A rental firm hires welding equipment to small metalworking shops. It wants a six-axis collaborative robot arm that carries a MIG torch and stands on a welding table. Hirers are welders, not programmers: they lead the torch by hand and save points at the arm. People work within its reach, so it must notice contact, and it must hold its pose when power fails.

Units come back knocked, dusty and covered in spatter. Two people carry them to the next job. The firm's own fitter must be able to change a failed joint drive without rewiring the arm, and a hirer must be able to change torch wear parts.

About 1,000 arms are made a year. This is a premium product, and downtime costs the firm more than a higher purchase price. The maker is a machine builder with its own machining shop. Tooling must pay back at this volume, and assembly is by hand.

The servo cabinet and wire feeder stand apart from the arm. The feeder clamps a 16 mm pin.

| Need | Target or limit |
|---|---|
| Payload at tool flange | 10 kg |
| Reach, first axis to flange | 1249 mm |
| Speed | 120°/s at the first two axes, 180°/s at the others |
| Range of each axis | at least ±160° |
| Repeatability | ±0.1 mm |
| Mass with torch | at most 50 kg |
| Sealing of the arm | IP67 |
| Motor supply | 200 V |
| Welding | 300 A at 60% duty, 1.2 mm wire, argon at 0.5 bar |
| Hand force on the torch body | 100 N |
| Change of one drive | half a working day |
| Tool face | ISO 9409-1-50-4-M6 |
| Table | four M8 on Ø170 |
| Safety | ISO 10218-1, ISO/TS 15066 |

# The design

**1. The stretched arm sets the loads**

The worst rest pose is the arm held out level. The payload alone asks J2 for 98 N × 1.24 m = 122 Nm. With the arm's own weight and the torch I estimate 280 Nm, still to be tested. J3 sees 98 N × 0.70 m = 69 Nm from the payload, plus about 60 Nm by estimate from forearm, wrist and torch. Every kilogram beyond the elbow counts, so the drives shrink toward the wrist.

**2. Fold the arm back over its base**

Upper arm and forearm are both 540 mm between axes. The flange lies 160 mm beyond J5 and 150 mm to the side, so reach is √(1240² + 150²) = 1249 mm.

The upper arm stands 220 mm beside J1, and the elbow brings the forearm back into J1's plane. Stepping outward again would put the forearm 440 mm off that plane. A forked upper arm would keep everything central, but needs a second bearing at each fork and blocks the forearm's swing. The price of my layout is that the forearm can't fold flat along the upper arm, as its far end meets the shoulder.

**3. One hollow drive in each joint**

At 1,240 mm, ±0.1 mm is 17 arcseconds. A planetary gear with 3 arcminutes of backlash would give 1.1 mm, so I use strain-wave gears, with an absolute encoder on rotor and output. Hollow shafts keep the arm's wiring inside.

| Axis | Ratio | Rated / peak torque | Payload alone asks |
|---|---|---|---|
| J1, J2 | 160:1 | 281 / 484 Nm | J2: 122 Nm |
| J3 | 120:1 | 135 / 217 Nm | 69 Nm |
| J4 | 100:1 | 41 / 70 Nm | 98 N × 219 mm = 21 Nm |
| J5 | 100:1 | 41 / 70 Nm | 98 N × 160 mm = 16 Nm |
| J6 | 100:1 | 41 / 70 Nm | none if centred |

Rated torque is the lower of the gear's limit and motor torque × ratio × 0.75. At 120°/s, J2 needs 281 × 2.09 / 0.75 = 783 W from an 870 W motor. Brakes on the rotors hold 3 Nm × 160 = 480 Nm at J1 and J2, 240 Nm at J3 and 60 Nm at the wrist, before friction helps.

**4. Output bearings must resist tipping**

J2's peak of 484 Nm reaches J1 as a tilting moment. Size 32 therefore has two rows of angular rollers, ordered for 490 Nm.

J4 sees about 170 Nm when J3 peaks. The standard size 17 hub has six M4 screws on Ø22: 4 × 170 / (6 × 0.022) = 5.2 kN each. Tightened as hard as the M6 hub screws in section 5, they have about 5.7 kN, so it would be close to opening. The wide version has eight on Ø34, which makes 2.5 kN, and a bearing rated for 187 Nm. The 170 Nm is estimated and must be worked out before release, J1's swing included.

**5. Feel contact at every joint**

Motor current hides light contact behind gear friction. Each output therefore passes through a steel spoked flange with two strain-gauge bridges, read by separate processors. The spokes are thin around the axis and deep along it, so they bend under torque but resist tipping. A diamond-coated shim raises the friction under each hub. At J1 and J2, ten M6 screws at 13 kN and a plain friction of 0.15 would hold only 429 Nm, against a peak of 484 Nm.

**6. Cast links, opened on a slant**

The six links are A356. Tube with bolted ends would add joints where the loads turn a corner. Pressure die casting can't form these closed bends; a gravity die with a sand core can, and its tooling suits 1,000 a year. The 6 mm wall of the upper arm sees only 484 Nm / 50,300 mm³ = 10 MPa at its Ø112 waist, so casting and stiffness set it.

Each hollow knuckle has a slanted opening, which lets a driver reach screws and plugs. Flame-retardant PC-ABS covers close the openings. They stand on collars, which keep their 3 mm sponge gaskets from being squeezed thinner than 2 mm. Lip seals close the turning gaps.

**7. Signals inside, welding current outside**

Each drive has its own loom, tied on both sides of the hollow shaft and free to twist between. The looms end in plugs and earth lugs, reached behind the covers, the floor plate or the tool flange, so drive and loom come out together.

The welding lead is Ø19 and the largest cable tube has a 16 mm bore, so it runs outside. Its 70 mm² of copper carries 300 × √0.6 = 232 A rms, or 3.3 A/mm². A block on the upper arm grips it, with 1,350 mm free between torch boot and block. Two strapped clips guide it down to the feeder plug.

**8. Keep the arc out of the robot**

A phenolic sleeve insulates the live parts from the torch shell. A 15 mm phenolic disc then insulates the bracket from the arm. Screws pass through insulating bushes, and the dowels from each side end 3 mm apart inside the disc.

A 100 N side push at the rear end of the torch body twists the strut's foot with 100 N × 186 mm = 19 Nm. Its two M6 screws hold 2 × 10 kN × 0.15 × 7.5 mm = 22 Nm by friction. That friction is assumed and leaves little over, so two 4 mm dowels, 33.7 mm apart, back the screws up. Should these slip, each dowel takes 19 Nm / 33.7 mm = 560 N, or 560 N / (4 × 4.5 mm) = 31 MPa on the strut's aluminium. The two teaching buttons sit between tool flange and bracket, beside the welder's hand.

**Making**

- Links: gravity die cast, milled at the drive seats and cover faces, painted.
- Motor cases, front plates, caps and hub: turned 6061. The cases are hard anodised, because seals run on them.
- Rotor shafts and torque sensors: 42CrMo4. The shafts are hardened at the seals, and ground there and at the journals.
- Covers and lead clips: injection moulded. Bands and boots: compression moulded. Flat plates: laser-cut.
- Tool flange: 7075-T6, with recess, dowel hole and threads made in one set-up.
- Torch: brass and copper conductors in phenolic and glass-fibre insulation.
- Bought: gear units, frameless motors, bearings, brakes, encoders, seals, glands and contact tips.

**Assembly and service**

1. Build each drive from its motor case outward, fit its loom, and test it on the bench.
2. Bolt the J1 to J5 drives into shoulder, elbow and forearm.
3. Stack base, shoulder, upper arm, elbow, forearm hub, forearm and wrist. Once J5's output is bolted, fit the J6 drive into the wrist, then the wrist ring.
4. Fit the cable-entry plate, join plugs and earth lugs, then fit floor plate, covers and tool flange. Test for leaks.
5. Add buttons, disc, bracket and torch. Guide, boots and springs go on the lead before its ends are crimped.

To change a drive, open the covers, unplug its loom and part the links at that joint. The J6 drive must come out before J5's. Nozzle and contact tip unscrew from the front. The liner is drawn out at the plug; how a hirer changes the lead must be worked out.

**Check against the brief**

- Payload: missed at J1's bearing, and to be tested at the drives. J2 is estimated at 280 of 281 Nm with 10 kg and the torch, and J3 at about 129 of 135 Nm, so there is almost no reserve, and both sums must be redone with weighed parts. At J1's bearing, J2's peak torque alone takes 484 of 490 Nm, and side forces come on top. At J2 they act 168 mm above the bearing, so 6 Nm / 0.168 m = 36 N uses up the rest, and starting or stopping 10 kg at 3.6 m/s² takes that much. That bearing must be ordered for both together, at a moment still to be worked out, which may make the base wider.
- Reach: met, 1249 mm.
- Speed: not yet shown. The motors turn at 3,000 to 3,600 rpm. At full rated torque those of J3 and the wrist have no power to spare. J3's estimated 129 Nm takes 540 of 570 W, so its gear losses must be measured, or its motor enlarged.
- Range: missed in use at J2. The joints themselves turn ±180° or more, but the table stops the upper arm little more than 100° from upright, and the folding forearm meets the shoulder about 14° before it lies along the upper arm, which leaves J3 about ±166° from a straight arm. The controller first has the wrist turn the torch aside, and stops any move that would wind the lead round the arm. There are no hard stops, so the axis limits must be safety-rated in the controller. For ±160° at J2 the base needs a slim riser of at least 633 × cos 20° + 17 × sin 20° − 245 = 356 mm to clear the lead guide, plus room for the lead. It shortens the reach at table height: does the firm want it?
- Repeatability: to be tested.
- Mass: to be weighed. I estimate 43.7 kg and about 2 kg for the torch lead. The 4.3 kg left must cover the longer lead and a larger J1 bearing. A riser could use all of that, so it must unbolt from the base and be carried by itself.
- IP67: to be tested, above all at the sponge gaskets.
- Motor supply: met, 200 V windings.
- Welding: to be tested for heat and gas flow. The nozzle insulator sits close to the arc, and may have to be ceramic.
- Hand force: to be tested. The strut's foot is asked for 19 Nm, and its screws hold about 22 Nm by an assumed friction. Two dowels between strut and foot take the twist if the screws slip, at the price of four reamed holes.
- Drive change: to be tested; J1 is the slowest, as the whole arm comes off.
- Tool face and table: met, four M6 on Ø50 and four Ø9 holes for M8 on Ø170.
- Power failure: met at rest, as the brakes hold 480 Nm against about 280 at J2, and 240 against 129 at J3. The sag before they close is to be tested.
- Knocks and spatter: to be tested on plastic covers, bands and lead.
- Safety standards: not shown. Hand guiding needs an emergency stop at the torch, and an enabling switch unless the risk assessment excuses it; the model has neither. Contact forces are to be tested.
- Cost: not costed, nor is the payback of dies and moulds, which must be worked out before they are ordered.

Three more points stay open. The torch lead bends and twists harder than is usual at the ends of the wrist's travel, so it is a wearing part. Before release it needs more slack, or the wrist's travel cut toward ±160°. The data pair through J3 needs a torsion test over the full ±285°. The feeder plug is a miss: it hangs beside the arm and doesn't reach a feeder that stands apart. Its pin, Ø15.8, must be tried in the feeder's 16 mm clamp. As wire and gas must get there as well as current, the torch lead itself has to be made longer, by a length to be agreed with the firm and at about 0.9 kg a metre.

The model below doesn't yet have the stronger J1 bearing, the longer lead, an emergency stop at the torch or a riser. The moments on the J1 and J4 bearings, the lead's length and slack, the emergency stop and the firm's answer on the riser hold up its release.

design.py (build123d, millimetres) builds the pieces and their assembly, and ends with product, the parts list, where each made piece names the folder of its shop programs. Its other words: bodies: what moves as one, the first standing still; joins: how the copies of a body hold; joints: a tree, each at 0 in the pose drawn; couples: gears, screws, belts and cables; order: each copy with the way it comes from, and how far; show: about six seconds of the product at work; stands: false if it is held, hung or bolted down; mounted: what a wall, door or bench holds; yearly: how many are made in a year; spec: the ratings, loads, sizes and flows of such a product; drives: what moves each axis; tools: tool points with their payload; unit: two parts of one bought reducer or screw; harnesses: wires and cables with their ends, holds and runs, cut to length; tolerances: datums, sizes and fits that matter, by piece. Part 1 of 4:

FILE: design.py
"""Six-axis collaborative arm, 10 kg payload and 1249 mm reach, with a MIG torch and its lead."""

import math
from functools import cache

from build123d import *


class Sizes:
    """A named set of sizes."""

    def __init__(self, **sizes):
        self.__dict__.update(sizes)


# ---------------------------------------------------------------- axes
SHOULDER_Z = 245
UPPER_ARM = 540
FOREARM = 540
ARM_OFFSET = 220
WRIST_OFFSET = 150
FLANGE_REACH = 160
ELBOW_Z = SHOULDER_Z + UPPER_ARM

# From each knuckle's centre to the turning gap
J1_SEAM, J2_SEAM, J3_SEAM, J4_SEAM, J5_SEAM, J6_SEAM = 122, 120, 75, 102, 60, 71
J3_NOSE, NOSE_D = 35, 102  # the elbow carries its J3 drive this far inside the upper arm
GAP = 0.6
EDGE = 0.4
PLAY, WIDE_PLAY = 0.03, 0.09  # of pilots
CLOSE_PLAY = 0.01  # of the two pilots that centre a wave generator in its circular spline, fine-turned to gauge and paired by size: 0.014 of run-out together
BOND = 0.06
PITCH = {2.5: 0.45, 3: 0.5, 4: 0.7, 5: 0.8, 6: 1, 8: 1.25, 10: 1.5, 12: 1.75, 16: 2}
CLEAR = {2.5: 2.9, 3: 3.4, 4: 4.5, 5: 5.5, 6: 6.6, 8: 9}

# ---------------------------------------------------------------- drives
# Shaft, bearings, brake, encoders and board come in two sizes.
LARGE = Sizes(name="large", shaft=25, bore=20, seat=30, tube=18, bearing="6805", race=28.8, bearing_d=37, bearing_w=7, lip_d=33, lip_w=4,
              flange=7, rear_wall=10, brake_d=60, brake_l=18, brake_circle=52, code_d=34, pole=1.5, board_d=78, post_circle=70, post=25, bush=4, bundle=7,
              flat=0.6, circlip=1.2, groove=22.9, land=1.7, nose=22, nose_seal=4, spigot=3, cap_d=52, cap_circle=45)
SMALL = Sizes(name="small", shaft=17, bore=13, seat=20, tube=12, bearing="6803", race=19.9, bearing_d=26, bearing_w=5, lip_d=23, lip_w=3,
              flange=5, rear_wall=7.5, brake_d=39, brake_l=13, brake_circle=33.5, code_d=29, pole=1.28, board_d=59, post_circle=51, post=20, bush=3, bundle=4.8,
              flat=0.45, circlip=1, groove=15.2, land=1.2, nose=15, nose_seal=3, spigot=2.5, cap_d=41, cap_circle=34)
# Gear, motor and torque sensor come in three. Each gear is a catalogue component set (110, 85 and 60 across), which its maker builds into
# a unit with a roller bearing to these sizes. Size 32 bears the whole arm: it has two rows of rollers back to back, and is ordered for a tilting moment of 490 Nm.
SIZE_32 = Sizes(name="32", core=LARGE, ratio=160, gear_d=120, gear_l=47, cup_d=82, boss_d=57, bolt=5, bolt_circle=110, bolts=12, case_d=94,
                stator_d=85, stack=26, rotor_d=52, sensor_d=100, sensor_l=14, floor=8, rim_d=76, hub_d=57, hub=6, hub_circle=44, hubs=10, hub_screw=16,
                out=6, out_circle=88, outs=12, out_screw=20, spoke=3.5, web=9, seal_d=132, seal_w=6, dowel=4, throat=124, roller_circle=97, roller=3,
                rollers="two-row angular", rows=(-7, 7))
SIZE_25 = Sizes(name="25", core=LARGE, ratio=120, gear_d=100, gear_l=37, cup_d=63, boss_d=45, bolt=4, bolt_circle=91, bolts=12, case_d=82,
                stator_d=76, stack=20, rotor_d=54, sensor_d=80, sensor_l=12, floor=5, rim_d=60, hub_d=45, hub=5, hub_circle=34, hubs=8, hub_screw=12,
                out=5, out_circle=70, outs=8, out_screw=16, spoke=3, web=7, seal_d=112, seal_w=6, dowel=4, throat=104, roller_circle=77, roller=3,
                rollers="crossed", rows=(0,))
SIZE_17 = Sizes(name="17", core=SMALL, ratio=100, gear_d=75, gear_l=26, cup_d=44, boss_d=30, bolt=3, bolt_circle=68, bolts=8, case_d=61,
                stator_d=55, stack=15, rotor_d=38, sensor_d=58, sensor_l=11, floor=5, rim_d=41, hub_d=30, hub=4, hub_circle=22, hubs=6, hub_screw=12,
                out=4, out_circle=49, outs=6, out_screw=12, spoke=3, web=6, seal_d=83, seal_w=4, dowel=3, throat=79, roller_circle=55, roller=3,
                rollers="crossed", rows=(0,))
# J4 bears the tilting moment of forearm and load: 78 Nm at rest, 170 Nm at the peak torque of J3, and 158 Nm in a stop on the brake of J3.
# It has the output bearing of a size 20 unit, which permits 187 Nm, and a wide torque sensor, whose hub stays shut up to 300 Nm
SIZE_17W = Sizes(**{**vars(SIZE_17), **dict(gear_d=90, bolt_circle=84, bolts=12, sensor_d=70, rim_d=53, hub_d=42, hub_circle=34, hubs=8, out_circle=61, outs=8,
                                            out_screw=16, spoke=2.5, seal_d=98, throat=93, roller_circle=70, roller=5)})
SIZES = (SIZE_32, SIZE_25, SIZE_17, SIZE_17W)
END_TURN = 5
SEAT_WALL = 9
PILOT = 3
DOWEL_L = 10
BOARD = 1.6
UPPER_POST = 8
POST_ANGLES = (70, 290, 180)
BRAKE_LEAD_ANGLE, BRAKE_PLUG_ANGLE, LOOM_ANGLE, LINK_ANGLE = 133, 98, 235, 138
WEB_STOCK = 1
SHEET = 1.5
SHIM = 0.1
CODE_CHIP, CODE_AIR, CODE_HUB, CODE_SCREW_Z, CODE_SEAT = 0.9, 0.4, 6, 4, 4
CODE_GAP = CODE_CHIP + CODE_AIR
POLE_PAIRS, TRACK_PITCH = 32, 3.6  # of the master track; the nonius track inside it has one pair less
NOSE_SEAL_WALL = 3
BEARING_SHOULDER, CAP_FLOOR = 1.5, 2
SNAP_RING = Sizes(thick=1.2, wide=1.75, groove=1.3, deep=0.25)
BRAKE_FLOAT = 1
SENSOR_BOARD = Sizes(d=37, bore=19, flat=16, spacer=3, screws=[(-13.5, 0), (13.5, 0)], thread=6, plug_circle=27.4, loom_angle=133, gauge_angle=47)
TONGUE = 16
SOCKET = (5.6, 14.4)

# Heights along a drive: 0 is the face of the link that carries it, and the output lies below.
for s in SIZES:
    s.unit = s.name + "W" * (s is SIZE_17W)
    s.gear_top = -2 * s.core.flange
    s.gear_face = s.gear_top - s.gear_l
    s.sensor_top = s.gear_face - 1
    s.output = s.sensor_top - s.sensor_l
    s.hub_face = s.output + 1
    s.sensor_board = s.hub_face - SENSOR_BOARD.spacer
    s.plate_top = s.gear_top + s.core.lip_w + 1.5 + s.core.bearing_w
    s.front_bearing = s.plate_top - s.core.bearing_w
    s.iron = 1 + END_TURN
    s.room = s.iron + s.stack + END_TURN + 1
    s.back = s.room + s.core.rear_wall
    s.brake_seat = s.back - BRAKE_FLOAT
    s.code = s.back + s.core.brake_l + 0.5
    s.board = s.back + s.core.post
    s.socket = s.board + 2
    s.out_code = s.board + BOARD + CODE_GAP
    s.bridge = s.board + BOARD + UPPER_POST
    s.wave_l = round(s.gear_l * 0.3)
    s.gear_floor = s.hub_screw - s.floor + 1
    s.cup_floor = s.gear_face + s.gear_floor + 2

# ---------------------------------------------------------------- links
# A knuckle is a ball with a barrel along X and a limb along Y; each is rows of (distance from the centre, radius).
# Its cover lies beyond a plane that is tilted from the barrel's axis and stands off the centre; its screws and its earth stud are angles round the rim.
SHOULDER = Sizes(barrel=[(0, 79), (J2_SEAM, 79)], limb=[(0, 79), (J1_SEAM, 79)], blend=0.25, full=3.6, wall=6.5, tilt=45, off=3, screws=(0, 41, 136, 180), earth=90)
ARM_ROWS = [(0, 79), (60, 73), (130, 65), (210, 59), (290, 56), (360, 56), (430, 59), (490, 64), (UPPER_ARM, 68)]
ARM_FOOT = Sizes(barrel=[(0, 79), (ARM_OFFSET - J2_SEAM - GAP, 79)], limb=ARM_ROWS, blend=0.3, full=2, wall=6, tilt=21, off=27, screws=(0, 38, 112), earth=62)
ARM_HEAD = Sizes(barrel=[(0, 68), (60, 68), (ARM_OFFSET - J3_SEAM - GAP, 66)], limb=[(UPPER_ARM - y, r) for y, r in ARM_ROWS[::-1]],
                 blend=0.4, full=2, wall=6, tilt=23, off=13, screws=(0, 40, 114), earth=77)
J4_BAND, J6_BAND, BAND_WALL, BAND_STRETCH = 51, 21, 2.5, 0.4
ELBOW = Sizes(barrel=[(0, 70), (50, 67), (J3_SEAM, 66)], limb=[(0, 70), (50, 65), (J4_SEAM, 58)], blend=0.17, full=2, wall=5.5, tilt=21, off=22, screws=(0, 38, 126), earth=90)
FORE = Sizes(barrel=[(0, 53), (35, 46.5), (J5_SEAM, 44.5)], limb=[(0, 53), (70, 51), (150, 47), (230, 46), (310, 48), (FOREARM - J4_SEAM - J4_BAND - GAP, 53)],
             blend=0.15, full=2, wall=4.5, tilt=28, off=7, screws=(35, 134), earth=-90)
WRIST = Sizes(barrel=[(0, 57), (45, 48), (WRIST_OFFSET - J5_SEAM - GAP, 44.5)], limb=[(0, 57), (40, 52), (J6_SEAM, 47)],
              blend=0.45, full=2, wall=4, tilt=45, off=7, screws=(42, 118), earth=-90)
COVER_WALL = 3
RIM_DEPTH, COVER_THREAD = 9, 8
GASKET, SQUEEZED = 1, 0.8
# A cover stands on a collar round each screw. Behind its skirt, a land squeezes a gasket of closed-cell sponge by a third
SEAM, SKIRT, LAND, SPONGE, STOP_D, WELL_FLOOR = 0.5, 1, 2, 3, 7.4, 5.2
WELL_D, SCREW_INSET = 8.6, 7.5
BLUNT, BLUNT_ARC = 0.6, 48  # where a cover runs out flat along its limb, its edge is left this thick, so many degrees each way
GATE_PAD = (6, 0.8)
EARTH_INSET, EARTH_LUG, RING_LUG = 14, 11, 0.8
LOOM_CLIP = Sizes(angle=-62, bore=6, reach=11, wide=9)  # in the head of the upper arm
DRAFT = math.tan(math.radians(1))
LENS_L, LENS_W, LENS_FOOT, LENS_PROUD, LENS_PLAY = 100, 20, 45, 0.4, 0.04
LIGHT_Z, LIGHT_POSTS = 60, [(0, 17), (0, -17)]
HUB_D, HUB_BORE, HUB_TOP, HUB_FOOT = 88, 82, -40, -80  # heights along the J4 drive
HUB_SCREWS, HUB_SCREW, HUB_SCREW_L, HUB_SCREW_Z, HUB_SCREW_OUT = 20, 4, 14, -45, 6.4
HUB_FIT_AT = Pos(0, 0, (HUB_TOP + HUB_FOOT) / 2)  # the hub is h6 and its bore H7, so that the screws draw the sleeve tight on it
# O-rings: bore, cord, and where they lie. Their grooves squeeze them by a fifth
FLANGE_RING, NECK_RING = Sizes(d=68, cord=1.5, z=-68), Sizes(d=20, cord=1.5, z=-39)
for ring in (FLANGE_RING, NECK_RING):
    ring.deep, ring.span = 0.8 * ring.cord, tuple(round(ring.z + side * ring.cord * 2 / 3, 1) for side in (-1, 1))

# ---------------------------------------------------------------- base
FOOT_D, FOOT_H, BASE_H, BASE_TOP_D = 190, 25, 86, 148
FOOT_CIRCLE, SCALLOP_D, FOOT_SEAT = 170, 16, 27
BOX_CORNER, BOX_THREAD, FLOOR_THREAD = 4, 9, 8
BOX_X, BOX_Y, BOX_Z, BOX_W, BOX_H, BOX_PLATE = 94, -2, 40, 100, 64, 6
WINDOW = (88, 40)
BOX_SCREWS = [(y, z) for y in (-43, 43) for z in (-26, 26)]
GLANDS, EARTH = [(-30, -2), (4, -2)], (35, 5)
EARTH_PLATE, EARTH_PLATE_T = 26, 2
BASE_STUD_CIRCLE, BASE_STUD_ANGLE, STUD_FACE = 112, 60, 12
CABLE_D, CABLE_END = 17, 179
FLOOR_D, FLOOR_Z, FLOOR_CIRCLE, FLOOR_BORE, FLOOR_SCREWS = 157, 5, 145, 126, 8
# The floor plate is drawn up metal to metal, and squeezes an O-ring in the base by a quarter
FLOOR_RING = Sizes(d=132, cord=2, deep=1.5, wide=2.8)

# ---------------------------------------------------------------- wrist end and tool
RING_D = 90
RING_FACE = -69  # heights along the J6 drive
FLANGE_FACE = J6_SEAM - FLANGE_REACH
FLANGE_BOSS, FLANGE_SCREW_CIRCLE = 13, 78
ISO_RIM, ISO_RECESS, ISO_CIRCLE = 63, 31.5, 50  # ISO 9409-1-50-4-M6
TOOL_SOCKET_Z, CAP_Z, CAP, CAP_FLAT, CAP_H = -60, -53, 29, 42.6, 5
CAP_SCREWS = [(-9, -10), (-9, 10)]
# Heights out from the tool flange
MODULE_FLOOR, MODULE_TOP, LID_TOP, DISC_TOP, FOOT_TOP = 5, 22, 40, 55, 68
MODULE_BORE, LID_CIRCLE, BUTTON_Z, BUTTON_ANGLES, BUTTON_SEAT = 72, 81, 13, (-14, 14), 44
DISC_D, DISC_CIRCLE = 69, 57
STRUT_W, STRUT_T, STRUT_LEAN, STRUT_HEEL = 36, 20, 43, -15
STRUT_SCREWS, STRUT_DOWELS = [(7, 0), (22, 0)], [(-2, 6), (29.5, -6)]
TORCH_TILT, TORCH_OUT, TORCH_UP = 22.5, 187, 152
# Heights along the torch, from the clamp's rear face toward the lead
CLAMP_L, CLAMP_W, CLAMP_BORE, CLAMP_SLIT, CLAMP_SCREW_Y, CLAMP_DROP, LUG_L = 25, 74, 46, 2, 30.5, 58, 36
LUG_DOWELS, LUG_SCREWS = [(-37.5, 4), (-48, -14)], [(-37.5, -14), (-48, 4)]
LUG_SLIP, LUG_POSITION = 4.03, 0.02  # the lug's dowels are tight in the strut and slip into the clamp; the strut's are tight in the foot and slip into the strut
CLAMP_H, CLAMP_CAP = 30, 28
SHELL_D, SHELL_L, SHELL_FRONT, SHELL_BORE, BLOCK_D = 50, 127, -45, 34, 26
NECK_D, NECK_BORE, NECK_ROOT, NECK_RUN, NECK_R, NECK_BEND, NECK_END = 20, 8, -15, 126, 60, 22.5, 44
# The neck is a copper conductor, an insulating sleeve and a dead jacket; the conductor is brazed into a flanged foot
CONDUCTOR_D, CONDUCTOR_ROOT, JACKET_BORE, JACKET_ROOT, JACKET_SHORT = 14, -30, 16, -56, 4
NECK_FLANGE_D, NECK_FLANGE = 30, (-49, -46)
INDEX_PIN, INDEX_D, INDEX_L = [(7, 0)], 3, 10
LEAD_D, LEAD_GRIP, BUTTON_LEAD = 19, 18.5, 4
TORCH_SPRING = Sizes(wire=3, seat=SHELL_D, coils=[(1, 4), (9, 21), (1, 4)], start=64)
PLUG_AT, PLUG_TILT, PLUG_D, PLUG_L, SLEEVE_D, SLEEVE_L = (124, 210, 153), 13, 31, 47, 29, 48
PLUG_SPRING = Sizes(wire=2, seat=PLUG_D, coils=[(1, 3), (9, 15.5), (1, 3)], start=2)
TAILS = [(7, 8.8), (7, -8.8)]
GUIDE_Y, GUIDE_L, GUIDE_W, GUIDE_SEAT, GUIDE_H, GUIDE_SCREWS = 152, 64, 34, 66, 27, [(-27, 0), (27, 0)]
GUIDE_THREAD, GUIDE_RUNOUT, GUIDE_GRIP = 7, 10, 19.5
TORCH_BOOT, PLUG_BOOT = Sizes(d=35, nose=27, seat=SHELL_BORE, length=41, spigot=15), Sizes(d=26, nose=24, seat=24, length=51, spigot=8)
BOOT_BARB, BOOT_MOUTH, BOOT_NOSE = 0.8, 21.5, 6
STRAP_Z, STRAP_W, STRAP_R, CLIP_X = (473, 632), 22, 60.5, 71
WEBBING_W, WEBBING_T = 19, 1


# ---------------------------------------------------------------- frames
def frame(origin, x_dir, z_dir):
    return Plane(origin, x_dir, z_dir).location


SHOULDER_AT = frame((0, 0, SHOULDER_Z), (0, 1, 0), (-1, 0, 0))
ARM_AT = frame((0, ARM_OFFSET, SHOULDER_Z), (0, -1, 0), (-1, 0, 0))
HEAD = Pos(0, UPPER_ARM, 0) * Rot(180, 0, 0)
ELBOW_AT = frame((0, 0, ELBOW_Z), (0, 1, 0), (0, 0, 1))
FORE_AT = frame((-FOREARM, 0, ELBOW_Z), (0, 1, 0), (0, 0, -1))
WRIST_AT = frame((-FOREARM, WRIST_OFFSET, ELBOW_Z), (0, -1, 0), (0, 0, -1))
BOX_AT = frame((BOX_X, BOX_Y, BOX_Z), (0, 1, 0), (1, 0, 0))
GUIDE_AT = frame((0, GUIDE_Y, ELBOW_Z + GUIDE_SEAT), (0, 1, 0), (0, 0, 1))
TOOL_AT = frame((-FOREARM - FLANGE_REACH, WRIST_OFFSET, ELBOW_Z), (0, 0, 1), (-1, 0, 0))
TORCH = Pos(TORCH_UP, 0, TORCH_OUT) * Rot(0, -TORCH_TILT, 0) * Rot(180, 0, 0)
TORCH_AT = TOOL_AT * TORCH
NOZZLE = Pos(-NECK_R, 0, NECK_ROOT - NECK_RUN) * Rot(0, NECK_BEND, 0) * Pos(NECK_R, 0, -NECK_END) * Rot(180, 0, 0)
FEEDER_AT = Pos(PLUG_AT) * Rot(0, -PLUG_TILT, 0)
FLIP, SIDE = Rot(180, 0, 0), Plane.XZ.location

J1 = Sizes(name="J1", size=SIZE_32, carrier="shoulder", driven="base", nose=0, limit=190, at=frame((0, 0, SHOULDER_Z - J1_SEAM), (1, 0, 0), (0, 0, 1)))
J2 = Sizes(name="J2", size=SIZE_32, carrier="shoulder", driven="upper arm", nose=0, limit=180, at=frame((0, J2_SEAM, SHOULDER_Z), (-1, 0, 0), (0, -1, 0)))
J3 = Sizes(name="J3", size=SIZE_25, carrier="elbow", driven="upper arm", nose=J3_NOSE, limit=285, at=frame((0, J3_SEAM + J3_NOSE, ELBOW_Z), (0, 0, 1), (0, -1, 0)))
J4 = Sizes(name="J4", size=SIZE_17W, carrier="elbow", driven="forearm", nose=0, limit=190, at=frame((-J4_SEAM, 0, ELBOW_Z), (0, 0, -1), (1, 0, 0)))
J5 = Sizes(name="J5", size=SIZE_17, carrier="forearm", driven="wrist", nose=0, limit=180, at=frame((-FOREARM, J5_SEAM, ELBOW_Z), (0, 0, 1), (0, -1, 0)))
J6 = Sizes(name="J6", size=SIZE_17, carrier="wrist", driven="flange", nose=0, limit=225, at=frame((-FOREARM - J6_SEAM, WRIST_OFFSET, ELBOW_Z), (0, 0, 1), (1, 0, 0)))
JOINTS = (J1, J2, J3, J4, J5, J6)


# ---------------------------------------------------------------- features
def polar(d, angle):
    return d / 2 * math.cos(math.radians(angle)), d / 2 * math.sin(math.radians(angle))


def circle_of(d, count, start=None):
    """A bolt circle; unless told otherwise it straddles the X axis."""
    return [polar(d, (180 / count if start is None else start) + 360 * k / count) for k in range(count)]


def radial(r, angle, z):
    """A frame on a round face, its Z pointing outward."""
    return Rot(0, 0, angle) * Pos(r, 0, z) * Rot(0, 90, 0)


def stepped(outside, bore=None, edge=EDGE):
    """A solid of revolution about Z with its corners chamfered. Outside and bore are each a starting height,
    then steps (diameter, up to) or cones (from diameter, to diameter, up to)."""
    def line(z, *steps):
        points = []
        for *d, to in steps:
            points += [Vector(d[0] / 2, z), Vector(d[-1] / 2, to)]
            z = to
        return points

    ring = line(*outside) + line(*(bore or [outside[0], (0, outside[-1][-1])]))[::-1]
    ring = [p for p, q in zip(ring, ring[1:] + ring[:1]) if (p - q).length > 1e-6]
    corners = []
    for a, p, b in zip(ring[-1:] + ring, ring, ring[1:] + ring[:1]):
        back, on = (a - p).normalized(), (b - p).normalized()
        sharp = edge and p.X > 0 and on.cross(back).Z > 0.99 and min((a - p).length, (b - p).length) > 2.2 * edge
        corners += [p + back * edge, p + on * edge] if sharp else [p]
    with BuildPart() as part:
        with BuildSketch(Plane.XZ):
            Polygon(*corners, align=None)
        revolve(axis=Axis.Z)
    return part.part


def tube(d, bore, z0, z1, edge=0):
    return stepped([z0, (d, z1)], [z0, (bore, z1)], edge)


def pins(d, points, z0, z1, at=Location()):
    return [at * Solid.make_cylinder(d / 2, abs(z1 - z0), Plane((x, y, min(z0, z1)))) for x, y in points]


def drill(d, points, z0, z1, at=Location()):
    add(pins(d, points, z0, z1, at), mode=Mode.SUBTRACT)


def tap_blind(d, points, mouth, to, at=Location()):
    """Tapped holes, drilled three pitches deeper."""
    drill(d - PITCH[d], points, mouth, to + math.copysign(3 * PITCH[d], to - mouth), at)
    drill(d, points, mouth, to, at)


def d_bore(c, z0, z1):
    """A bore with the flat of the rotor shaft."""
    r = (c.shaft - 1 + BOND) / 2
    with BuildPart() as part:
        with BuildSketch(Plane.XY.offset(z0)):
            Circle(r)
            split(bisect_by=Plane.YZ.offset(r - c.flat), keep=Keep.BOTTOM)
        extrude(amount=z1 - z0)
    return part.part


CENTRE = [(0, 0)]


# ---------------------------------------------------------------- skin
def radius(rows, x):
    """The radius at x on a smooth curve through the rows, which starts level at the ball."""
    x = min(max(x, 0), rows[-1][0])
    rates = [(b[1] - a[1]) / (b[0] - a[0]) for a, b in zip(rows, rows[1:])]
    slopes = [0, *(2 * p * q / (p + q) if p * q > 0 else 0 for p, q in zip(rates, rates[1:])), rates[-1]]
    k = max(i for i in range(len(rates)) if rows[i][0] <= x)
    h = rows[k + 1][0] - rows[k][0]
    t = (x - rows[k][0]) / h
    return rows[k][1] + h * (t * t * (3 - 2 * t) * rates[k] + t * (1 - t) ** 2 * slopes[k] - t * t * (1 - t) * slopes[k + 1])


def depth(k, x, y, z):
    """How far a point lies under a knuckle's skin. The fillet between barrel and limb fades out toward the sides."""
    t = min(max(1 - x / k.barrel[0][1], 0), 1)
    n = 2 + (k.full - 2) * t * t * (3 - 2 * t) * (y < 0)
    barrel = radius(k.barrel, x) - (math.hypot(min(x, 0), z) ** n + abs(y) ** n) ** (1 / n)
    limb = radius(k.limb, y) - math.hypot(x, min(y, 0), z)
    width = k.blend * min(max(min(x, y), 1e-6), k.barrel[0][1])
    return max(barrel, limb) + max(width - abs(barrel - limb), 0) ** 2 / (4 * width)


def on_skin(k, start, way, wall=0):
    """Where a ray from inside comes to lie one wall under the skin."""
    ray, near, far = list(zip(start, way.normalized())), 0, 200
    while far - near > 1e-5:
        mid = (near + far) / 2
        near, far = (mid, far) if depth(k, *(p + d * mid for p, d in ray)) > wall else (near, mid)
    return start + way.normalized() * near


def rib(k, centre, way, wall):
    """The upper half of the section through a point of the spine that holds the given way and Z."""
    up = Vector(0, 0, 1)
    inner, high, outer = ((on_skin(k, centre, w, wall) - centre).length for w in (way, up, -way))
    turns = [math.pi * i / 12 for i in range(13)]
    points = [on_skin(k, centre, way * (math.cos(t) * (inner if t < math.pi / 2 else outer)) + up * (high * math.sin(t)), wall) for t in turns]
    return Wire([Edge.make_spline(points, [up * high, up * -high], parameters=turns, scale=False)])


def ribs(k, wall, length):
    """Sections along the barrel, in a fan round the inside corner, and along the limb."""
    end, ball = k.barrel[-1][0], k.barrel[0][1]
    px, py = (n if n < ball + 45 else ball + 22 for n in (end, length))
    count = math.ceil((end - px) / 16)
    cuts = [(Vector(end - (end - px) * i / count, 0), Vector(0, 1)) for i in sorted({0.4, *range(count)}) if count]
    corner = math.atan2(px, py)
    for turn in [corner * i / 6.5 for i in range(7)] + [math.pi / 2 - (math.pi / 2 - corner) * i / 6.5 for i in range(6, -1, -1)]:
        way = Vector(math.sin(turn), math.cos(turn))
        cuts.append((Vector(px, py) - way * (py / way.Y if turn < corner else px / way.X), way))
    count = math.ceil((length - py) / 24)
    cuts += [(Vector(0, py + (length - py) * (i + 1) / count), Vector(1, 0)) for i in range(count)]
    return [rib(k, centre, way, wall) for centre, way in cuts]


def lofted(sections):
    """A loft through half sections, mirrored about the parting plane and closed at both ends."""
    half = Shell.make_loft(sections).face()
    ends = [Face(Wire([w.edge(), w.edge().mirror(Plane.XY)])) for w in (sections[0], sections[-1])]
    return Solid(Shell([half, half.mirror(Plane.XY), *ends])).fix()


@cache
def skin(k, wall=0):
    return lofted(ribs(k, wall, 200 if k in (ARM_FOOT, ARM_HEAD) else k.limb[-1][0]))


@cache
def arm_skin(wall=0):
    half = UPPER_ARM / 2 - 12
    return lofted(ribs(ARM_FOOT, wall, half) + [w.mirror(Plane.ZX.offset(UPPER_ARM / 2)) for w in ribs(ARM_HEAD, wall, half)[::-1]])


def cover_plane(k):
    """The machined face under a cover; its X runs toward the limb."""
    c, s = polar(2, k.tilt)
    return Plane((-c * k.off, -s * k.off, 0), (-s, c, 0), (-c, -s, 0))


def on_rim(k, angle, wall, z=0):
    plane = cover_plane(k).offset(z)
    c, s = polar(2, angle)
    p = plane.to_local_coords(on_skin(k, plane.origin, plane.x_dir * c + plane.y_dir * s, wall))
    return p.X, p.Y


@cache
def cover_screws(k):
    return [tuple(round(v, 1) for v in on_rim(k, a, SCREW_INSET)) for a in sorted({side * a % 360 for a in k.screws for side in (1, -1)})]


@cache
def rim(k, wall, z=0):
    with BuildSketch() as sketch:
        with BuildLine():
            Spline([on_rim(k, a, wall, z) for a in range(-177, 180, 6)], periodic=True)
        make_face()
    return sketch.face()


@cache
def opening(k):
    """The hole under a cover, with a lug for each screw."""
    with BuildSketch() as sketch:
        add(rim(k, k.wall + 2))
        with Locations(cover_screws(k)):
            Circle(7, mode=Mode.SUBTRACT)
    return sketch.face()


def beyond(k, z=0):
    """All that lies more than z outside the cover's plane."""
    return cover_plane(k) * Solid.make_box(500, 300, 150, Plane((-250, -150, z)))


def lug(k, angle):
    return tuple(round(v, 1) for v in on_rim(k, angle, EARTH_INSET))


def lug_angles(k):
    return [k.earth] + [LOOM_CLIP.angle] * (k is ARM_HEAD)


def rim_holes(k):
    return cover_screws(k) + [lug(k, angle) for angle in lug_angles(k)]


def hatch(k, out=1):
    """The opening through the rim, less the lugs for earth stud and loom clip"""
    with BuildSketch() as sketch:
        add(opening(k))
        for angle in lug_angles(k):
            SlotCenterPoint(on_rim(k, angle, k.wall), lug(k, angle), EARTH_LUG, mode=Mode.SUBTRACT)
    return cover_plane(k) * Solid.extrude(Pos(0, 0, -RIM_DEPTH) * sketch.face(), (0, 0, RIM_DEPTH + out))


# ---------------------------------------------------------------- joint faces of the links
def bolt_points(s):
    return circle_of(s.bolt_circle, s.bolts)


def keeper_points(s):
    return circle_of(s.bolt_circle, 2, 90)


def seat_dowel(s):
    return [polar(s.bolt_circle, 180)]


def out_points(s):
    return circle_of(s.out_circle, s.outs)


def out_dowel(s):
    return [polar(s.out_circle, 0)]


def seat_wall(j, link_at):
    """The end wall on which a link carries its drive."""
    return pins(j.size.gear_d + 50, CENTRE, j.nose - 5, j.nose + SEAT_WALL, link_at.inverse() * j.at)


def cut_seat(j, link_at):
    s, at = j.size, link_at.inverse() * j.at
    add(at * stepped([-1, (s.case_d + 3, s.case_d, 0.5), (s.case_d, j.nose + SEAT_WALL + 1)], edge=0), mode=Mode.SUBTRACT)
    if j.nose:
        tap_blind(s.bolt, bolt_points(s), 0, SEAT_WALL + 2, at)
    else:
        drill(s.bolt, bolt_points(s), -1, SEAT_WALL + 1, at)
    drill(s.dowel, seat_dowel(s), -1, DOWEL_L - 4, at)


def pocket_walls(j, link_at):
    """The seal's ring and the web that the torque sensor is bolted to."""
    s, at = j.size, link_at.inverse() * j.at
    return pins(s.seal_d + 30, CENTRE, -s.seal_w - 5, j.nose + 5, at) + pins(s.seal_d + 26, CENTRE, s.output - s.web - WEB_STOCK, s.output + PILOT, at)


def pocket(s, mouth=-GAP):
    """The bore round a drive's output: web, pilot, clearance for the gear, seal seat."""
    return [(s.rim_d - 2, s.output), (s.sensor_d, s.output + PILOT), (s.throat, -GAP - s.seal_w), (s.seal_d, mouth)]


def head_seat(s):
    return s.out_circle + 2 * s.out + 1


def drill_web(s, at=Location()):
    drill(CLEAR[s.out], out_points(s), s.output - s.web - 1, s.output + 1, at)
    drill(s.dowel, out_dowel(s), s.output - s.web - 1, s.output + 1, at)


def cut_pocket(j, link_at):
    s, at, mouth = j.size, link_at.inverse() * j.at, j.nose - GAP
    add(at * stepped([s.output - s.web - WEB_STOCK - 1, (head_seat(s), s.output - s.web), *pocket(s, mouth - 0.5), (s.seal_d, s.seal_d + 3, mouth + 1)], edge=0), mode=Mode.SUBTRACT)
    drill_web(s, at)


# ---------------------------------------------------------------- castings
@cache
def base_body():
    top, ledge = SHOULDER_Z - J1_SEAM - GAP, (BASE_TOP_D / 2, BASE_H - GAP)  # the ledge under the band slopes for draft
    with BuildPart() as part:
        with BuildSketch(Plane.XZ):
            with BuildLine():
                Polyline((FOOT_D / 2, FOOT_H), (FOOT_D / 2, 0), (0, 0), (0, top), *[(r - BAND_WALL, z) for r, z in J1_BAND_ROWS[::-1]], ledge)
                RadiusArc(ledge, (FOOT_D / 2, FOOT_H), -100)
            make_face()
        revolve(axis=Axis.Z)
        for high, z, wide, front in ((BOX_H + 2, BOX_Z, BOX_W, BOX_X + 3), (15, 12.5, BOX_W + 16, BOX_X - 1)):
            for side in (-1, 0, 1):
                with BuildSketch(Plane.XZ.offset(side * wide / 2 - BOX_Y * abs(side))):
                    with Locations((front - 35, z)):
                        RectangleRounded(70 - 2.2 * abs(side), high - 2.2 * abs(side), 2)
            loft(ruled=True)
    return part.part


@cache
def base_room():
    with BuildPart() as part:
        add(stepped([-1, (FLOOR_BORE, 15), (FLOOR_BORE, 146, 20), (146, 50), (146, 136, 72), (136, 132, BASE_H), (132, 120)], edge=0))
        with BuildSketch(Plane(BOX_AT).offset(2)) as window:
            RectangleRounded(*WINDOW, 10)
        extrude(amount=-50)
        add(pocket_walls(J1, Location()), mode=Mode.SUBTRACT)
        extrude(window.sketch, amount=-31)
    return part.part


BASE_STUD_AT = J1.at * Rot(0, 0, BASE_STUD_ANGLE + 180) * Pos(-BASE_STUD_CIRCLE / 2, 0, SIZE_32.output - SIZE_32.web) * FLIP


def make_base():
    with BuildPart() as part:
        add(base_body())
        with BuildSketch(Plane(BOX_AT)):
            Rectangle(200, 200)
        extrude(amount=10, mode=Mode.SUBTRACT)
        add(base_room(), mode=Mode.SUBTRACT)
        cut_pocket(J1, Location())
        drill(CLEAR[8], circle_of(FOOT_CIRCLE, 4), 0, FOOT_SEAT)
        drill(SCALLOP_D, circle_of(FOOT_CIRCLE, 4), FOOT_SEAT, BASE_H)
        drill(FLOOR_D, CENTRE, 0, FLOOR_Z)
        add(tube(*(FLOOR_RING.d + FLOOR_RING.cord + side * FLOOR_RING.wide for side in (1, -1)), 0, FLOOR_Z + FLOOR_RING.deep), mode=Mode.SUBTRACT)
        tap_blind(3, circle_of(FLOOR_CIRCLE, FLOOR_SCREWS), FLOOR_Z, FLOOR_Z + FLOOR_THREAD)
        tap_blind(4, BOX_SCREWS, 0, -BOX_THREAD, BOX_AT)
        drill(STUD_FACE, CENTRE, 0, 3, BASE_STUD_AT)
        tap_blind(4, CENTRE, 0, -COVER_THREAD, BASE_STUD_AT)
    return part.part


def hollow(inside, covers, walls):
    """A link's room: short of its cover rims and end walls."""
    with BuildPart() as part:
        add(inside)
        for k, at in covers:
            add(at * beyond(k, -RIM_DEPTH), mode=Mode.SUBTRACT)
        add(walls, mode=Mode.SUBTRACT)
    return part.part


@cache
def shoulder_room():
    return hollow(skin(SHOULDER, SHOULDER.wall), [(SHOULDER, Location())], seat_wall(J1, SHOULDER_AT) + seat_wall(J2, SHOULDER_AT))


@cache
def upper_arm_room():
    pad = ARM_AT.inverse() * GUIDE_AT * Solid.make_box(GUIDE_L + 6, GUIDE_W + 4, 20, Plane((-GUIDE_L / 2 - 3, -GUIDE_W / 2 - 2, -12)))
    return hollow(arm_skin(ARM_FOOT.wall), [(ARM_FOOT, Location()), (ARM_HEAD, HEAD)], [*pocket_walls(J2, ARM_AT), *pocket_walls(J3, ARM_AT), pad])


@cache
def elbow_room():
    return hollow(skin(ELBOW, ELBOW.wall), [(ELBOW, Location())], seat_wall(J3, ELBOW_AT) + seat_wall(J4, ELBOW_AT))


@cache
def forearm_room():
    collar = pins(130, CENTRE, 0, HUB_FOOT - 6, FORE_AT.inverse() * J4.at)
    return hollow(skin(FORE, FORE.wall), [(FORE, Location())], seat_wall(J5, FORE_AT) + collar)


@cache
def wrist_room():
    return hollow(skin(WRIST, WRIST.wall), [(WRIST, Location())], pocket_walls(J5, WRIST_AT) + seat_wall(J6, WRIST_AT))


def cut_hatch(k, at=Location()):
    add(at * beyond(k), mode=Mode.SUBTRACT)
    add(at * hatch(k), mode=Mode.SUBTRACT)
    tap_blind(4, rim_holes(k), 1, -COVER_THREAD, at * cover_plane(k).location)


def make_shoulder():
    with BuildPart() as part:
        add(skin(SHOULDER))
        cut_hatch(SHOULDER)
        add(shoulder_room(), mode=Mode.SUBTRACT)
        cut_seat(J1, SHOULDER_AT)
        cut_seat(J2, SHOULDER_AT)
    return part.part


def make_upper_arm():
    guide = ARM_AT.inverse() * GUIDE_AT
    with BuildPart() as part:
        add(arm_skin())
        cut_hatch(ARM_FOOT)
        cut_hatch(ARM_HEAD, HEAD)
        add(upper_arm_room(), mode=Mode.SUBTRACT)
        cut_pocket(J2, ARM_AT)
        cut_pocket(J3, ARM_AT)
        with BuildSketch(Plane(guide * SIDE)):
            RectangleRounded(GUIDE_L + 0.4 + 2 * GUIDE_RUNOUT, 30, GUIDE_RUNOUT, align=(Align.CENTER, Align.MIN))
        extrude(amount=40, both=True, mode=Mode.SUBTRACT)
        tap_blind(4, GUIDE_SCREWS, 0, -GUIDE_THREAD, guide)
    return part.part


def make_elbow():
    with BuildPart() as part:
        add(skin(ELBOW))
        add(ELBOW_AT.inverse() * J3.at * stepped([0, (NOSE_D, J3_NOSE + 1)], edge=0))
        cut_hatch(ELBOW)
        add(elbow_room(), mode=Mode.SUBTRACT)
        cut_seat(J3, ELBOW_AT)
        cut_seat(J4, ELBOW_AT)
    return part.part


def hub_screws():
    """Countersunk screws under the J4 band, from the forearm's sleeve into its hub."""
    return [radial(HUB_D / 2 + HUB_SCREW_OUT, 360 * (i + 0.5) / HUB_SCREWS, HUB_SCREW_Z) for i in range(HUB_SCREWS)]


def forearm_sleeve():  # under the J4 band
    (small, low), (large, high) = J4_BAND_ROWS
    return FORE_AT.inverse() * J4.at * stepped([low - 2 * GAP, (2 * small - 1, low - GAP), (2 * small - 1, 2 * (small - BAND_WALL), low),
                                                (2 * (small - BAND_WALL), 2 * (large - BAND_WALL), high)], edge=0)


def make_forearm():
    """Its sleeve shrouds the J4 gear and carries the joint's seal; the hub lies behind that seal."""
    s, at = SIZE_17W, FORE_AT.inverse() * J4.at
    with BuildPart() as part:
        add(skin(FORE))
        add(forearm_sleeve())
        cut_hatch(FORE)
        add(forearm_room(), mode=Mode.SUBTRACT)
        cut_seat(J5, FORE_AT)
        add(at * stepped([HUB_FOOT - 8, (HUB_D - 8, HUB_FOOT), (HUB_D, HUB_TOP - 0.5), (HUB_D, HUB_D + 1, HUB_TOP), (s.throat, -GAP - s.seal_w),
                          (s.seal_d, -GAP - 0.5), (s.seal_d, s.seal_d + 3, 1 - GAP)], edge=0), mode=Mode.SUBTRACT)
        add([at * place * stepped([-8, (CLEAR[HUB_SCREW], -2.25), (CLEAR[HUB_SCREW], 12, 1.5)], edge=0) for place in hub_screws()], mode=Mode.SUBTRACT)
    return part.part


def make_wrist():
    with BuildPart() as part:
        add(skin(WRIST))
        cut_hatch(WRIST)
        add(wrist_room(), mode=Mode.SUBTRACT)
        cut_pocket(J5, WRIST_AT)
        cut_seat(J6, WRIST_AT)
    return part.part


# ---------------------------------------------------------------- covers and bands
def dome(k, wall=0, z=SEAM, top=150):
    """What lies over the cover's plane, in that plane's frame."""
    return skin(k, wall).transform_shape(cover_plane(k).forward_transform) & Solid.make_box(500, 300, top - z, Plane((-250, -150, z)))


def cones(d, points, z0, z1, draft=DRAFT):
    return [Solid.make_cone(d / 2, d / 2 + draft * (z1 - z0), z1 - z0, Plane((x, y, z0), (0.6, 0.8, 0))) for x, y in points]


def lens_window(gap=0):
    with BuildPart() as part:
        with BuildSketch(Plane.XY.offset(LENS_FOOT)):
            SlotOverall(LENS_L - 2 - 2 * gap, LENS_W - 2 - 2 * gap)
        extrude(amount=55, taper=-2)
    return part.part


def feather_edge(k):
    """What lies beyond the blunted edge of a cover."""
    with BuildPart() as part:
        with BuildSketch():
            with BuildLine():
                edge = Spline([on_rim(k, a, -(max(abs(a) - BLUNT_ARC, 0) / 12) ** 2, SEAM + BLUNT) for a in range(-72, 73, 6)])
                Polyline(edge @ 1, (0, 150), (200, 150), (200, -150), (0, -150), edge @ 0)
            make_face()
        extrude(amount=LAND)
    return part.part


@cache
def cover_outside(k):
    with BuildPart() as part:
        add(dome(k))
        if k not in (SHOULDER, WRIST):
            add(feather_edge(k), mode=Mode.SUBTRACT)
        add(pins(STOP_D, cover_screws(k), 0, LAND))
        add(cones(WELL_D, cover_screws(k), WELL_FLOOR, 90), mode=Mode.SUBTRACT)
        drill(CLEAR[4], cover_screws(k), 0, WELL_FLOOR + 1)
        if k is SHOULDER:
            add(lens_window(), mode=Mode.SUBTRACT)
    return part.part


@cache
def cover_room(k):
    with BuildPart() as part:
        add(dome(k, COVER_WALL, LAND))
        add(cones(WELL_D + 4, cover_screws(k), -1, 90), mode=Mode.SUBTRACT)
        add(dome(k, SKIRT, 0, LAND))
        drill(STOP_D, cover_screws(k), 0, LAND)
        if k is SHOULDER:
            add(cones(5.5, LIGHT_POSTS, LIGHT_Z, 95), mode=Mode.SUBTRACT)
            add(cones(2.4, LIGHT_POSTS, LIGHT_Z - 1, LIGHT_Z + 9, -0.7 * DRAFT))
    return part.part


def gate_pad(k):
    """The inner corner of the pad at which a cover is gated, under the widest place of its skirt"""
    x, y = max((on_rim(k, a, 0, SEAM) for a in range(60, 120)), key=lambda p: p[1])
    return x - GATE_PAD[0] / 2, y - SKIRT + 0.1


def make_cover(k):
    with BuildPart() as part:
        add(cover_outside(k))
        add(cover_room(k), mode=Mode.SUBTRACT)
        with Locations(gate_pad(k)):
            Box(*GATE_PAD, SEAM, align=Align.MIN)
    return part.part


def make_gasket(k):
    with BuildPart() as part:
        with BuildSketch():
            add(rim(k, SKIRT + 0.1, LAND))
            add(opening(k), mode=Mode.SUBTRACT)
            with Locations(cover_screws(k)):
                Circle(STOP_D / 2 + 0.1, mode=Mode.SUBTRACT)
        extrude(amount=SPONGE)
    return part.part


def make_lens():
    with BuildPart() as part:
        add(dome(SHOULDER, -LENS_PROUD))
        add(lens_window(LENS_PLAY), mode=Mode.INTERSECT)
        add(dome(SHOULDER, COVER_WALL), mode=Mode.SUBTRACT)
    return part.part


def make_light_board():
    with BuildPart() as part:
        with BuildSketch():
            RectangleRounded(64, 42, 10)
        extrude(amount=BOARD)
        drill(3.2, LIGHT_POSTS, 0, BOARD)
    return part.part


# Rows of (outside radius, height): J1 from the floor, J4 and J6 along their drives
J1_BAND_ROWS = [(BASE_TOP_D / 2, BASE_H), (75, 96), (78, 113), (79, SHOULDER_Z - J1_SEAM - GAP)]
J4_BAND_ROWS = [(FORE.limb[-1][1], -J4_BAND), (ELBOW.limb[-1][1], -GAP)]
J6_BAND_ROWS = [(RING_D / 2, -J6_BAND), (WRIST.limb[-1][1], -GAP)]
J6_BAND_SEAT = 87


def band_bore(r, seat=None):
    return (seat / 2 if seat else r - BAND_WALL) - BAND_STRETCH


def make_band(rows, seat=None):
    with BuildPart() as part:
        with BuildSketch(Plane.XZ):
            Polygon(*rows, *[(band_bore(r, seat), z) for r, z in rows[::-1]], align=None)
        revolve(axis=Axis.Z)
    return part.part


# ---------------------------------------------------------------- made pieces of a drive
def post_points(c):
    return [polar(c.post_circle, a) for a in POST_ANGLES]


def brake_points(c):
    return circle_of(c.brake_circle, 3, 30)


def hub_points(s):
    return circle_of(s.hub_circle, s.hubs)


def socket_x(c):
    return c.brake_d / 2 + 0.6 + SOCKET[0] / 2


SOCKET_SLOT = (21, 6.4)


def make_motor_case(s):
    c = s.core
    with BuildPart() as part:
        add(stepped([-c.flange, (s.gear_d, 0), (s.case_d - WIDE_PLAY, SEAT_WALL), (s.case_d - WIDE_PLAY, s.case_d - 0.6, SEAT_WALL + 1), (s.case_d - 0.6, s.back)],
                    [-c.flange, (s.stator_d, s.iron + s.stack), (s.stator_d - 1, s.room), (c.bearing_d, s.room + c.bearing_w + 1), (c.lip_d - 2, s.back)], 0.3))
        drill(CLEAR[s.bolt], bolt_points(s), -c.flange, 0)
        drill(s.bolt, keeper_points(s), -c.flange, 0)
        drill(s.dowel, seat_dowel(s), -c.flange, 0)
        drill(2.5, post_points(c) + brake_points(c), s.room, s.back)
        with BuildSketch(Plane.XY.offset(s.back)):
            with Locations((socket_x(c), 0)):
                SlotOverall(*SOCKET_SLOT, rotation=90)
        extrude(amount=-c.rear_wall - 0.5, mode=Mode.SUBTRACT)
    return part.part


def cap_points(c):
    return circle_of(c.cap_circle, 4)


def make_front_plate(s):
    """It centres the circular spline, the rotor's locating bearing and the motor case. Its shoulder bears the rotor's rearward thrust."""
    c, end = s.core, s.plate_top + BEARING_SHOULDER
    with BuildPart() as part:
        add(stepped([s.gear_top, (s.gear_d - 0.4, -c.flange), (s.stator_d - CLOSE_PLAY, s.plate_top), (c.bearing_d + 4, end)],
                    [s.gear_top, (s.cup_d + 8, s.gear_top + c.spigot + 0.2), (c.cap_d, s.front_bearing), (c.bearing_d - 0.01, s.plate_top), (c.lip_d - 1, end)], 0.3))
        drill(CLEAR[s.bolt], bolt_points(s) + keeper_points(s), s.gear_top, -c.flange)
        drill(2.5, cap_points(c), s.front_bearing, s.plate_top)
    return part.part


def make_bearing_cap(c):
    """It holds the locating bearing's outer ring on the front plate's shoulder, and carries the shaft seal."""
    face = -CAP_FLOOR - c.lip_w
    with BuildPart() as part:
        add(stepped([face, (c.cap_d - WIDE_PLAY, 0)], [face, (c.lip_d, -CAP_FLOOR), (c.lip_d - 1.4, 0)], 0.3))
        drill(CLEAR[2.5], cap_points(c), face, 0)
        drill(5, cap_points(c), face, -CAP_FLOOR)
    return part.part


def snap_groove(s):
    """Diameter and span of the groove in front of the locating bearing."""
    return s.core.shaft - 2 * SNAP_RING.deep, s.front_bearing - SNAP_RING.groove, s.front_bearing


def wave_top(s):
    return s.gear_top - 2


def circlip_groove(s):
    foot = wave_top(s) - s.wave_l
    return foot - s.core.circlip - 0.1, foot


def shaft_steps(s):
    """Tip, nose, wave generator's seat, front journal, shoulder, rotor's seat, collar, shoulder, rear journal, seat of brake hub and code ring."""
    c, journal = s.core, s.core.shaft + 0.01
    return [s.cup_floor + 0.5, (c.nose, circlip_groove(s)[0] - c.land), (c.shaft - 1, wave_top(s)), (journal, s.plate_top), (c.shaft + 2.4, 2), (c.seat - BOND, s.iron + s.stack),
            (c.seat + 4, s.iron + s.stack + 3), (c.shaft + 2.4, s.room), (journal, s.brake_seat), (c.shaft - 1, s.code + CODE_SEAT)]

def make_rotor_shaft(s, steps=None):
    """Its nose runs in the seal that shuts the gear's grease off from the bore. Both seal tracks are hardened; they, the journals and the seats are ground."""
    c, steps = s.core, steps or shaft_steps(s)
    with BuildPart() as part:
        add(stepped(steps, [steps[0], (c.bore, steps[-1][1])], 0.2))
        add(tube(c.shaft, c.groove, *circlip_groove(s)), mode=Mode.SUBTRACT)  # DIN 471
        add(tube(c.shaft + 1, *snap_groove(s)), mode=Mode.SUBTRACT)
        for start, way in ((wave_top(s), -1), (s.brake_seat, 1)):
            with BuildSketch(Plane.XY.offset(start)):
                with Locations(((c.shaft - 1) / 2 - c.flat, 0)):
                    Rectangle(5, 20, align=(Align.MIN, Align.CENTER))
            extrude(amount=30 * way, mode=Mode.SUBTRACT)
    return part.part


def sensor_window(s):
    """Mean diameter, width and starting angle of the slots that leave the spokes."""
    d, wide = (s.hub_d + s.rim_d) / 2 + 0.5, (s.rim_d - s.hub_d) / 2 - 1.5
    return d, wide, math.degrees(math.asin((s.spoke + wide) / d))


def hub_counterbore(s):
    return 1.5 * (s.hub + 1)


def make_torque_sensor(s):
    """Its spokes are thin and as deep as the flange: they bend under torque, and are stiff against the link's tilting moment."""
    c, (d, wide, start), step = s.core, sensor_window(s), 360 // s.hubs
    with BuildPart() as part:
        add(stepped([s.output, (s.sensor_d - WIDE_PLAY, s.sensor_top), (s.hub_d, s.gear_face - SHIM), (c.tube + 4 - PLAY, s.gear_face + 2)],
                    [s.output, (s.rim_d, s.hub_face), (c.tube + BOND, s.gear_face + 2)]))
        drill(CLEAR[s.hub], hub_points(s), s.output, s.gear_face)
        drill(hub_counterbore(s), hub_points(s), s.output, s.sensor_top - s.floor)
        drill(s.out, out_points(s), s.output, s.sensor_top)
        drill(s.dowel, out_dowel(s), s.output, s.sensor_top)
        tap_blind(2.5, SENSOR_BOARD.screws, s.hub_face, s.hub_face + SENSOR_BOARD.thread)
        with BuildSketch(Plane.XY.offset(s.sensor_top)):
            for spoke in range(0, 360, step):
                SlotArc(Edge.make_three_point_arc(*(polar(d, spoke + a) for a in (start, step / 2, step - start))), wide)
        extrude(amount=s.hub_face - s.sensor_top, mode=Mode.SUBTRACT)
    return part.part


def make_sensor_board():
    """The gauge leads come up past its flat."""
    with BuildPart() as part:
        with BuildSketch():
            Circle(SENSOR_BOARD.d / 2)
            Circle(SENSOR_BOARD.bore / 2, mode=Mode.SUBTRACT)
            split(bisect_by=Plane.ZX.offset(SENSOR_BOARD.flat), keep=Keep.BOTTOM)
        extrude(amount=BOARD)
        drill(2.7, SENSOR_BOARD.screws, 0, BOARD)
    return part.part


TUBE_TONGUE = 10


def tube_ends(s):
    return s.sensor_board - 2 - TUBE_TONGUE, s.board + 9


def make_cable_tube(s):
    """It turns with the output, and ends there in a tongue for the harness tie."""
    low, high = tube_ends(s)
    with BuildPart() as part:
        add(tube(s.core.tube, s.core.tube - 2, low, high))
        with BuildSketch(Plane.XY.offset(low)):
            with Locations((s.core.tube / 2 - 2, 0)):
                Rectangle(30, 30, align=(Align.MAX, Align.CENTER))
        extrude(amount=TUBE_TONGUE, mode=Mode.SUBTRACT)
    return part.part


BRIDGE_W, TONGUE_W, TONGUE_HEAD = 6, 6, (9, 3)


def tongue_x(c):
    return c.bundle / 2 + 0.5


def make_tie_bridge(c):
    x, y = post_points(c)[0]
    face = tongue_x(c)
    with BuildPart() as part:
        with BuildSketch():
            with Locations((x, 0)):
                SlotCenterToCenter(2 * y, BRIDGE_W, rotation=90)
        extrude(amount=SHEET)
        with BuildSketch(Plane.XZ) as side:
            Polygon((face, 0), (x, 0), (x, SHEET), (face + SHEET, SHEET), (face + SHEET, TONGUE), (face, TONGUE), align=None)
            for corner, r in ((Vector(face, 0), 2 * SHEET), (Vector(face + SHEET, SHEET), SHEET)):
                fillet(side.vertices().sort_by_distance(corner)[0], r)
        extrude(amount=TONGUE_W / 2, both=True)
        with Locations((face, 0, TONGUE)):
            Box(SHEET, *TONGUE_HEAD, align=(Align.MIN, Align.CENTER, Align.MAX))
        drill(CLEAR[2.5], post_points(c)[:2], 0, SHEET)
    return part.part


def board_flat(c):
    return c.brake_d / 2 - 0.5


BOARD_SLOT = 2.5


def make_joint_board(c):
    """The slot lets the wires out one by one, so that the board comes off with the harness in place."""
    with BuildPart() as part:
        with BuildSketch():
            Circle(c.board_d / 2)
            Circle(c.tube / 2 + 1, mode=Mode.SUBTRACT)
            Rectangle(c.board_d, BOARD_SLOT, align=(Align.MIN, Align.CENTER), mode=Mode.SUBTRACT)
            split(bisect_by=Plane.YZ.offset(board_flat(c)), keep=Keep.BOTTOM)
        extrude(amount=BOARD)
        drill(2.7, post_points(c), 0, BOARD)
    return part.part


def make_forearm_hub():
    """It is bolted to the torque sensor first, and passes clear through the lip of the joint's seal as the forearm goes on."""
    s = SIZE_17W
    with BuildPart() as part:
        add(stepped([HUB_FOOT, (HUB_D - PLAY, HUB_TOP)], [HUB_FOOT, (HUB_BORE, s.output - s.web), *pocket(s)[:2], (s.sensor_d + 1, HUB_TOP)]))
        drill_web(s)
        for place in hub_screws():
            drill(HUB_SCREW, CENTRE, 0, -HUB_SCREW_L - 2, place)
    return part.part


# ---------------------------------------------------------------- bought pieces of a drive
def make_stator(s):
    c, top = s.core, s.iron + s.stack
    with BuildPart() as part:
        add(tube(s.stator_d - BOND, s.rotor_d + 1, s.iron, top))
        with Locations((0, 0, (s.iron + top) / 2)):
            with PolarLocations((s.stator_d + s.rotor_d) / 4 - 0.5, 12):
                Box((s.stator_d - s.rotor_d) / 2 - 4, s.rotor_d / 4, s.stack + 2 * END_TURN)
        with BuildSketch(Plane.XY.offset(top)):
            with Locations((socket_x(c), 0)):
                RectangleRounded(*SOCKET, 0.6)
        extrude(amount=s.socket - top)
        with Locations((socket_x(c), 0, s.socket)):
            Box(4.1, 13.1, 12.4, mode=Mode.SUBTRACT)
    return part.part


def make_rotor(s):
    with BuildPart() as part:
        add(tube(s.rotor_d, s.core.seat, s.iron, s.iron + s.stack))
        with Locations((0, 0, s.iron + s.stack / 2)):
            with PolarLocations(s.rotor_d / 2, 10):
                Box(5, 1.5, s.stack, mode=Mode.SUBTRACT)
    return part.part


def spline_foot(s):
    return wave_top(s) - s.wave_l - 2


def make_circular_spline(s):
    top = s.gear_top + s.core.spigot
    with BuildPart() as part:
        add(stepped([spline_foot(s), (s.gear_d - 0.4, s.gear_top), (s.cup_d + 8 - CLOSE_PLAY, top)], [spline_foot(s), (s.cup_d + 0.4, top)], 0.3))
        drill(CLEAR[s.bolt], bolt_points(s) + keeper_points(s), spline_foot(s), s.gear_top)
    return part.part


def nose_seal(c):
    return c.nose, c.nose + 2 * NOSE_SEAL_WALL, c.nose_seal


def make_flexspline(s):
    floor, (_, seat, wide) = s.gear_face + s.gear_floor, nose_seal(s.core)
    with BuildPart() as part:
        add(stepped([floor, (s.boss_d, floor + 1), (s.cup_d, s.gear_top - 1)], [floor, (s.core.tube + 4, s.cup_floor), (s.cup_d - 1.6, s.gear_top - 1)], 0))
        add(tube(seat + 4, seat, s.cup_floor, s.cup_floor + wide))
    return part.part


def make_open_ring(groove, wide, thick):
    with BuildPart() as part:
        with BuildSketch():
            Circle(groove / 2 + wide)
            Circle(groove / 2, mode=Mode.SUBTRACT)
            Rectangle(groove, 2, align=(Align.MAX, Align.CENTER), mode=Mode.SUBTRACT)
        extrude(amount=thick)
    return part.part


def make_circlip(c):
    return make_open_ring(c.groove, 2.4 * c.circlip, c.circlip)


def make_snap_ring(c):
    return make_open_ring(c.shaft - 2 * SNAP_RING.deep, SNAP_RING.wide, SNAP_RING.thick)


def make_wave_generator(s):
    low = wave_top(s) - s.wave_l
    with BuildPart() as part:
        with BuildSketch(Plane.XY.offset(low)):
            Ellipse(s.cup_d / 2 - 0.9, s.cup_d / 2 - 1.5)
        extrude(amount=s.wave_l)
        add(d_bore(s.core, low, wave_top(s)), mode=Mode.SUBTRACT)
        add(tube(s.cup_d - 14, s.core.shaft + 7, low, low + s.wave_l / 2), mode=Mode.SUBTRACT)
    return part.part


def roller_path(s, play):
    """The V in which each row of rollers runs."""
    d, mid, half = s.roller_circle - s.roller + play, (s.gear_face + spline_foot(s)) / 2, s.roller
    grooves = [step for z in s.rows for step in ((d, mid + z - half), (d, d + 2 * half, mid + z), (d + 2 * half, d, mid + z + half))]
    return [*grooves, (d, spline_foot(s) - (not play))]


def make_output_ring(s):
    with BuildPart() as part:
        add(stepped([s.gear_face, *roller_path(s, 0)], [s.gear_face, (s.core.tube + 4, s.gear_face + s.gear_floor), (s.cup_d + 2, spline_foot(s) - 1)]))
        drill(s.hub, hub_points(s), s.gear_face, s.gear_face + s.gear_floor)
    return part.part


def make_roller_ring(s):
    with BuildPart() as part:
        add(stepped([s.gear_face, (s.gear_d - 0.4, spline_foot(s))], [s.gear_face, *roller_path(s, 0.1)]))
        drill(CLEAR[s.bolt], bolt_points(s) + keeper_points(s), s.gear_face, spline_foot(s))
    return part.part


def ball_path(c, play):
    d, mid = c.race + play, c.bearing_w / 2
    return [0, (d, mid - 1), (d, d - 1, mid), (d - 1, d, mid + 1), (d, c.bearing_w)]


def make_inner_ring(c):
    return stepped(ball_path(c, 0), [0, (c.shaft, c.bearing_w)], 0.3)


def make_outer_ring(c):
    return stepped([0, (c.bearing_d, c.bearing_w)], ball_path(c, 0.1), 0.3)


def make_wave_spring(c):
    return tube(c.bearing_d - 0.4, c.lip_d - 1, 0, 1.2)


def make_lip_seal(shaft, d, w):
    with BuildPart() as part:
        with BuildSketch(Plane.XZ):
            r, wide = shaft / 2, (d + 0.2 - shaft) / 2
            Polygon(*[(r + wide * x, w * z) for x, z in ((0.3, 0), (1, 0), (1, 1), (0.75, 1), (0.75, 0.3), (0.5, 0.3), (0.35, 0.85), (0.15, 0.85))], (r - 0.1, 0.65 * w), align=None)
        revolve(axis=Axis.Z)
    return part.part


def brake_screw(c):
    return 20 if c is LARGE else 16


def make_brake(c):
    with BuildPart() as part:
        add(stepped([0, (c.brake_d, c.brake_l)], [0, (c.shaft + 4, 2), (c.brake_circle - 4, 4.3), (c.shaft + 4, c.brake_l)]))
        drill(CLEAR[2.5], brake_points(c), 0, c.brake_l)
        drill(6, brake_points(c), brake_screw(c) - 5.5, c.brake_l)
    return part.part


def make_brake_disc(c):
    """Its hub floats on the shaft's flat, 1 from a shoulder and 0.5 from the motor's code ring; each friction face is 0.15 away."""
    with BuildPart() as part:
        add(stepped([0, (c.shaft + 3, 2.15), (c.brake_circle - 5, 4.15), (c.shaft + 3, c.brake_l)], edge=0))
        add(d_bore(c, 0, c.brake_l + 1), mode=Mode.SUBTRACT)
    return part.part


def motor_code_screw(c):
    return radial((c.shaft - 1) / 2 + 4, 180, CODE_SEAT / 2)
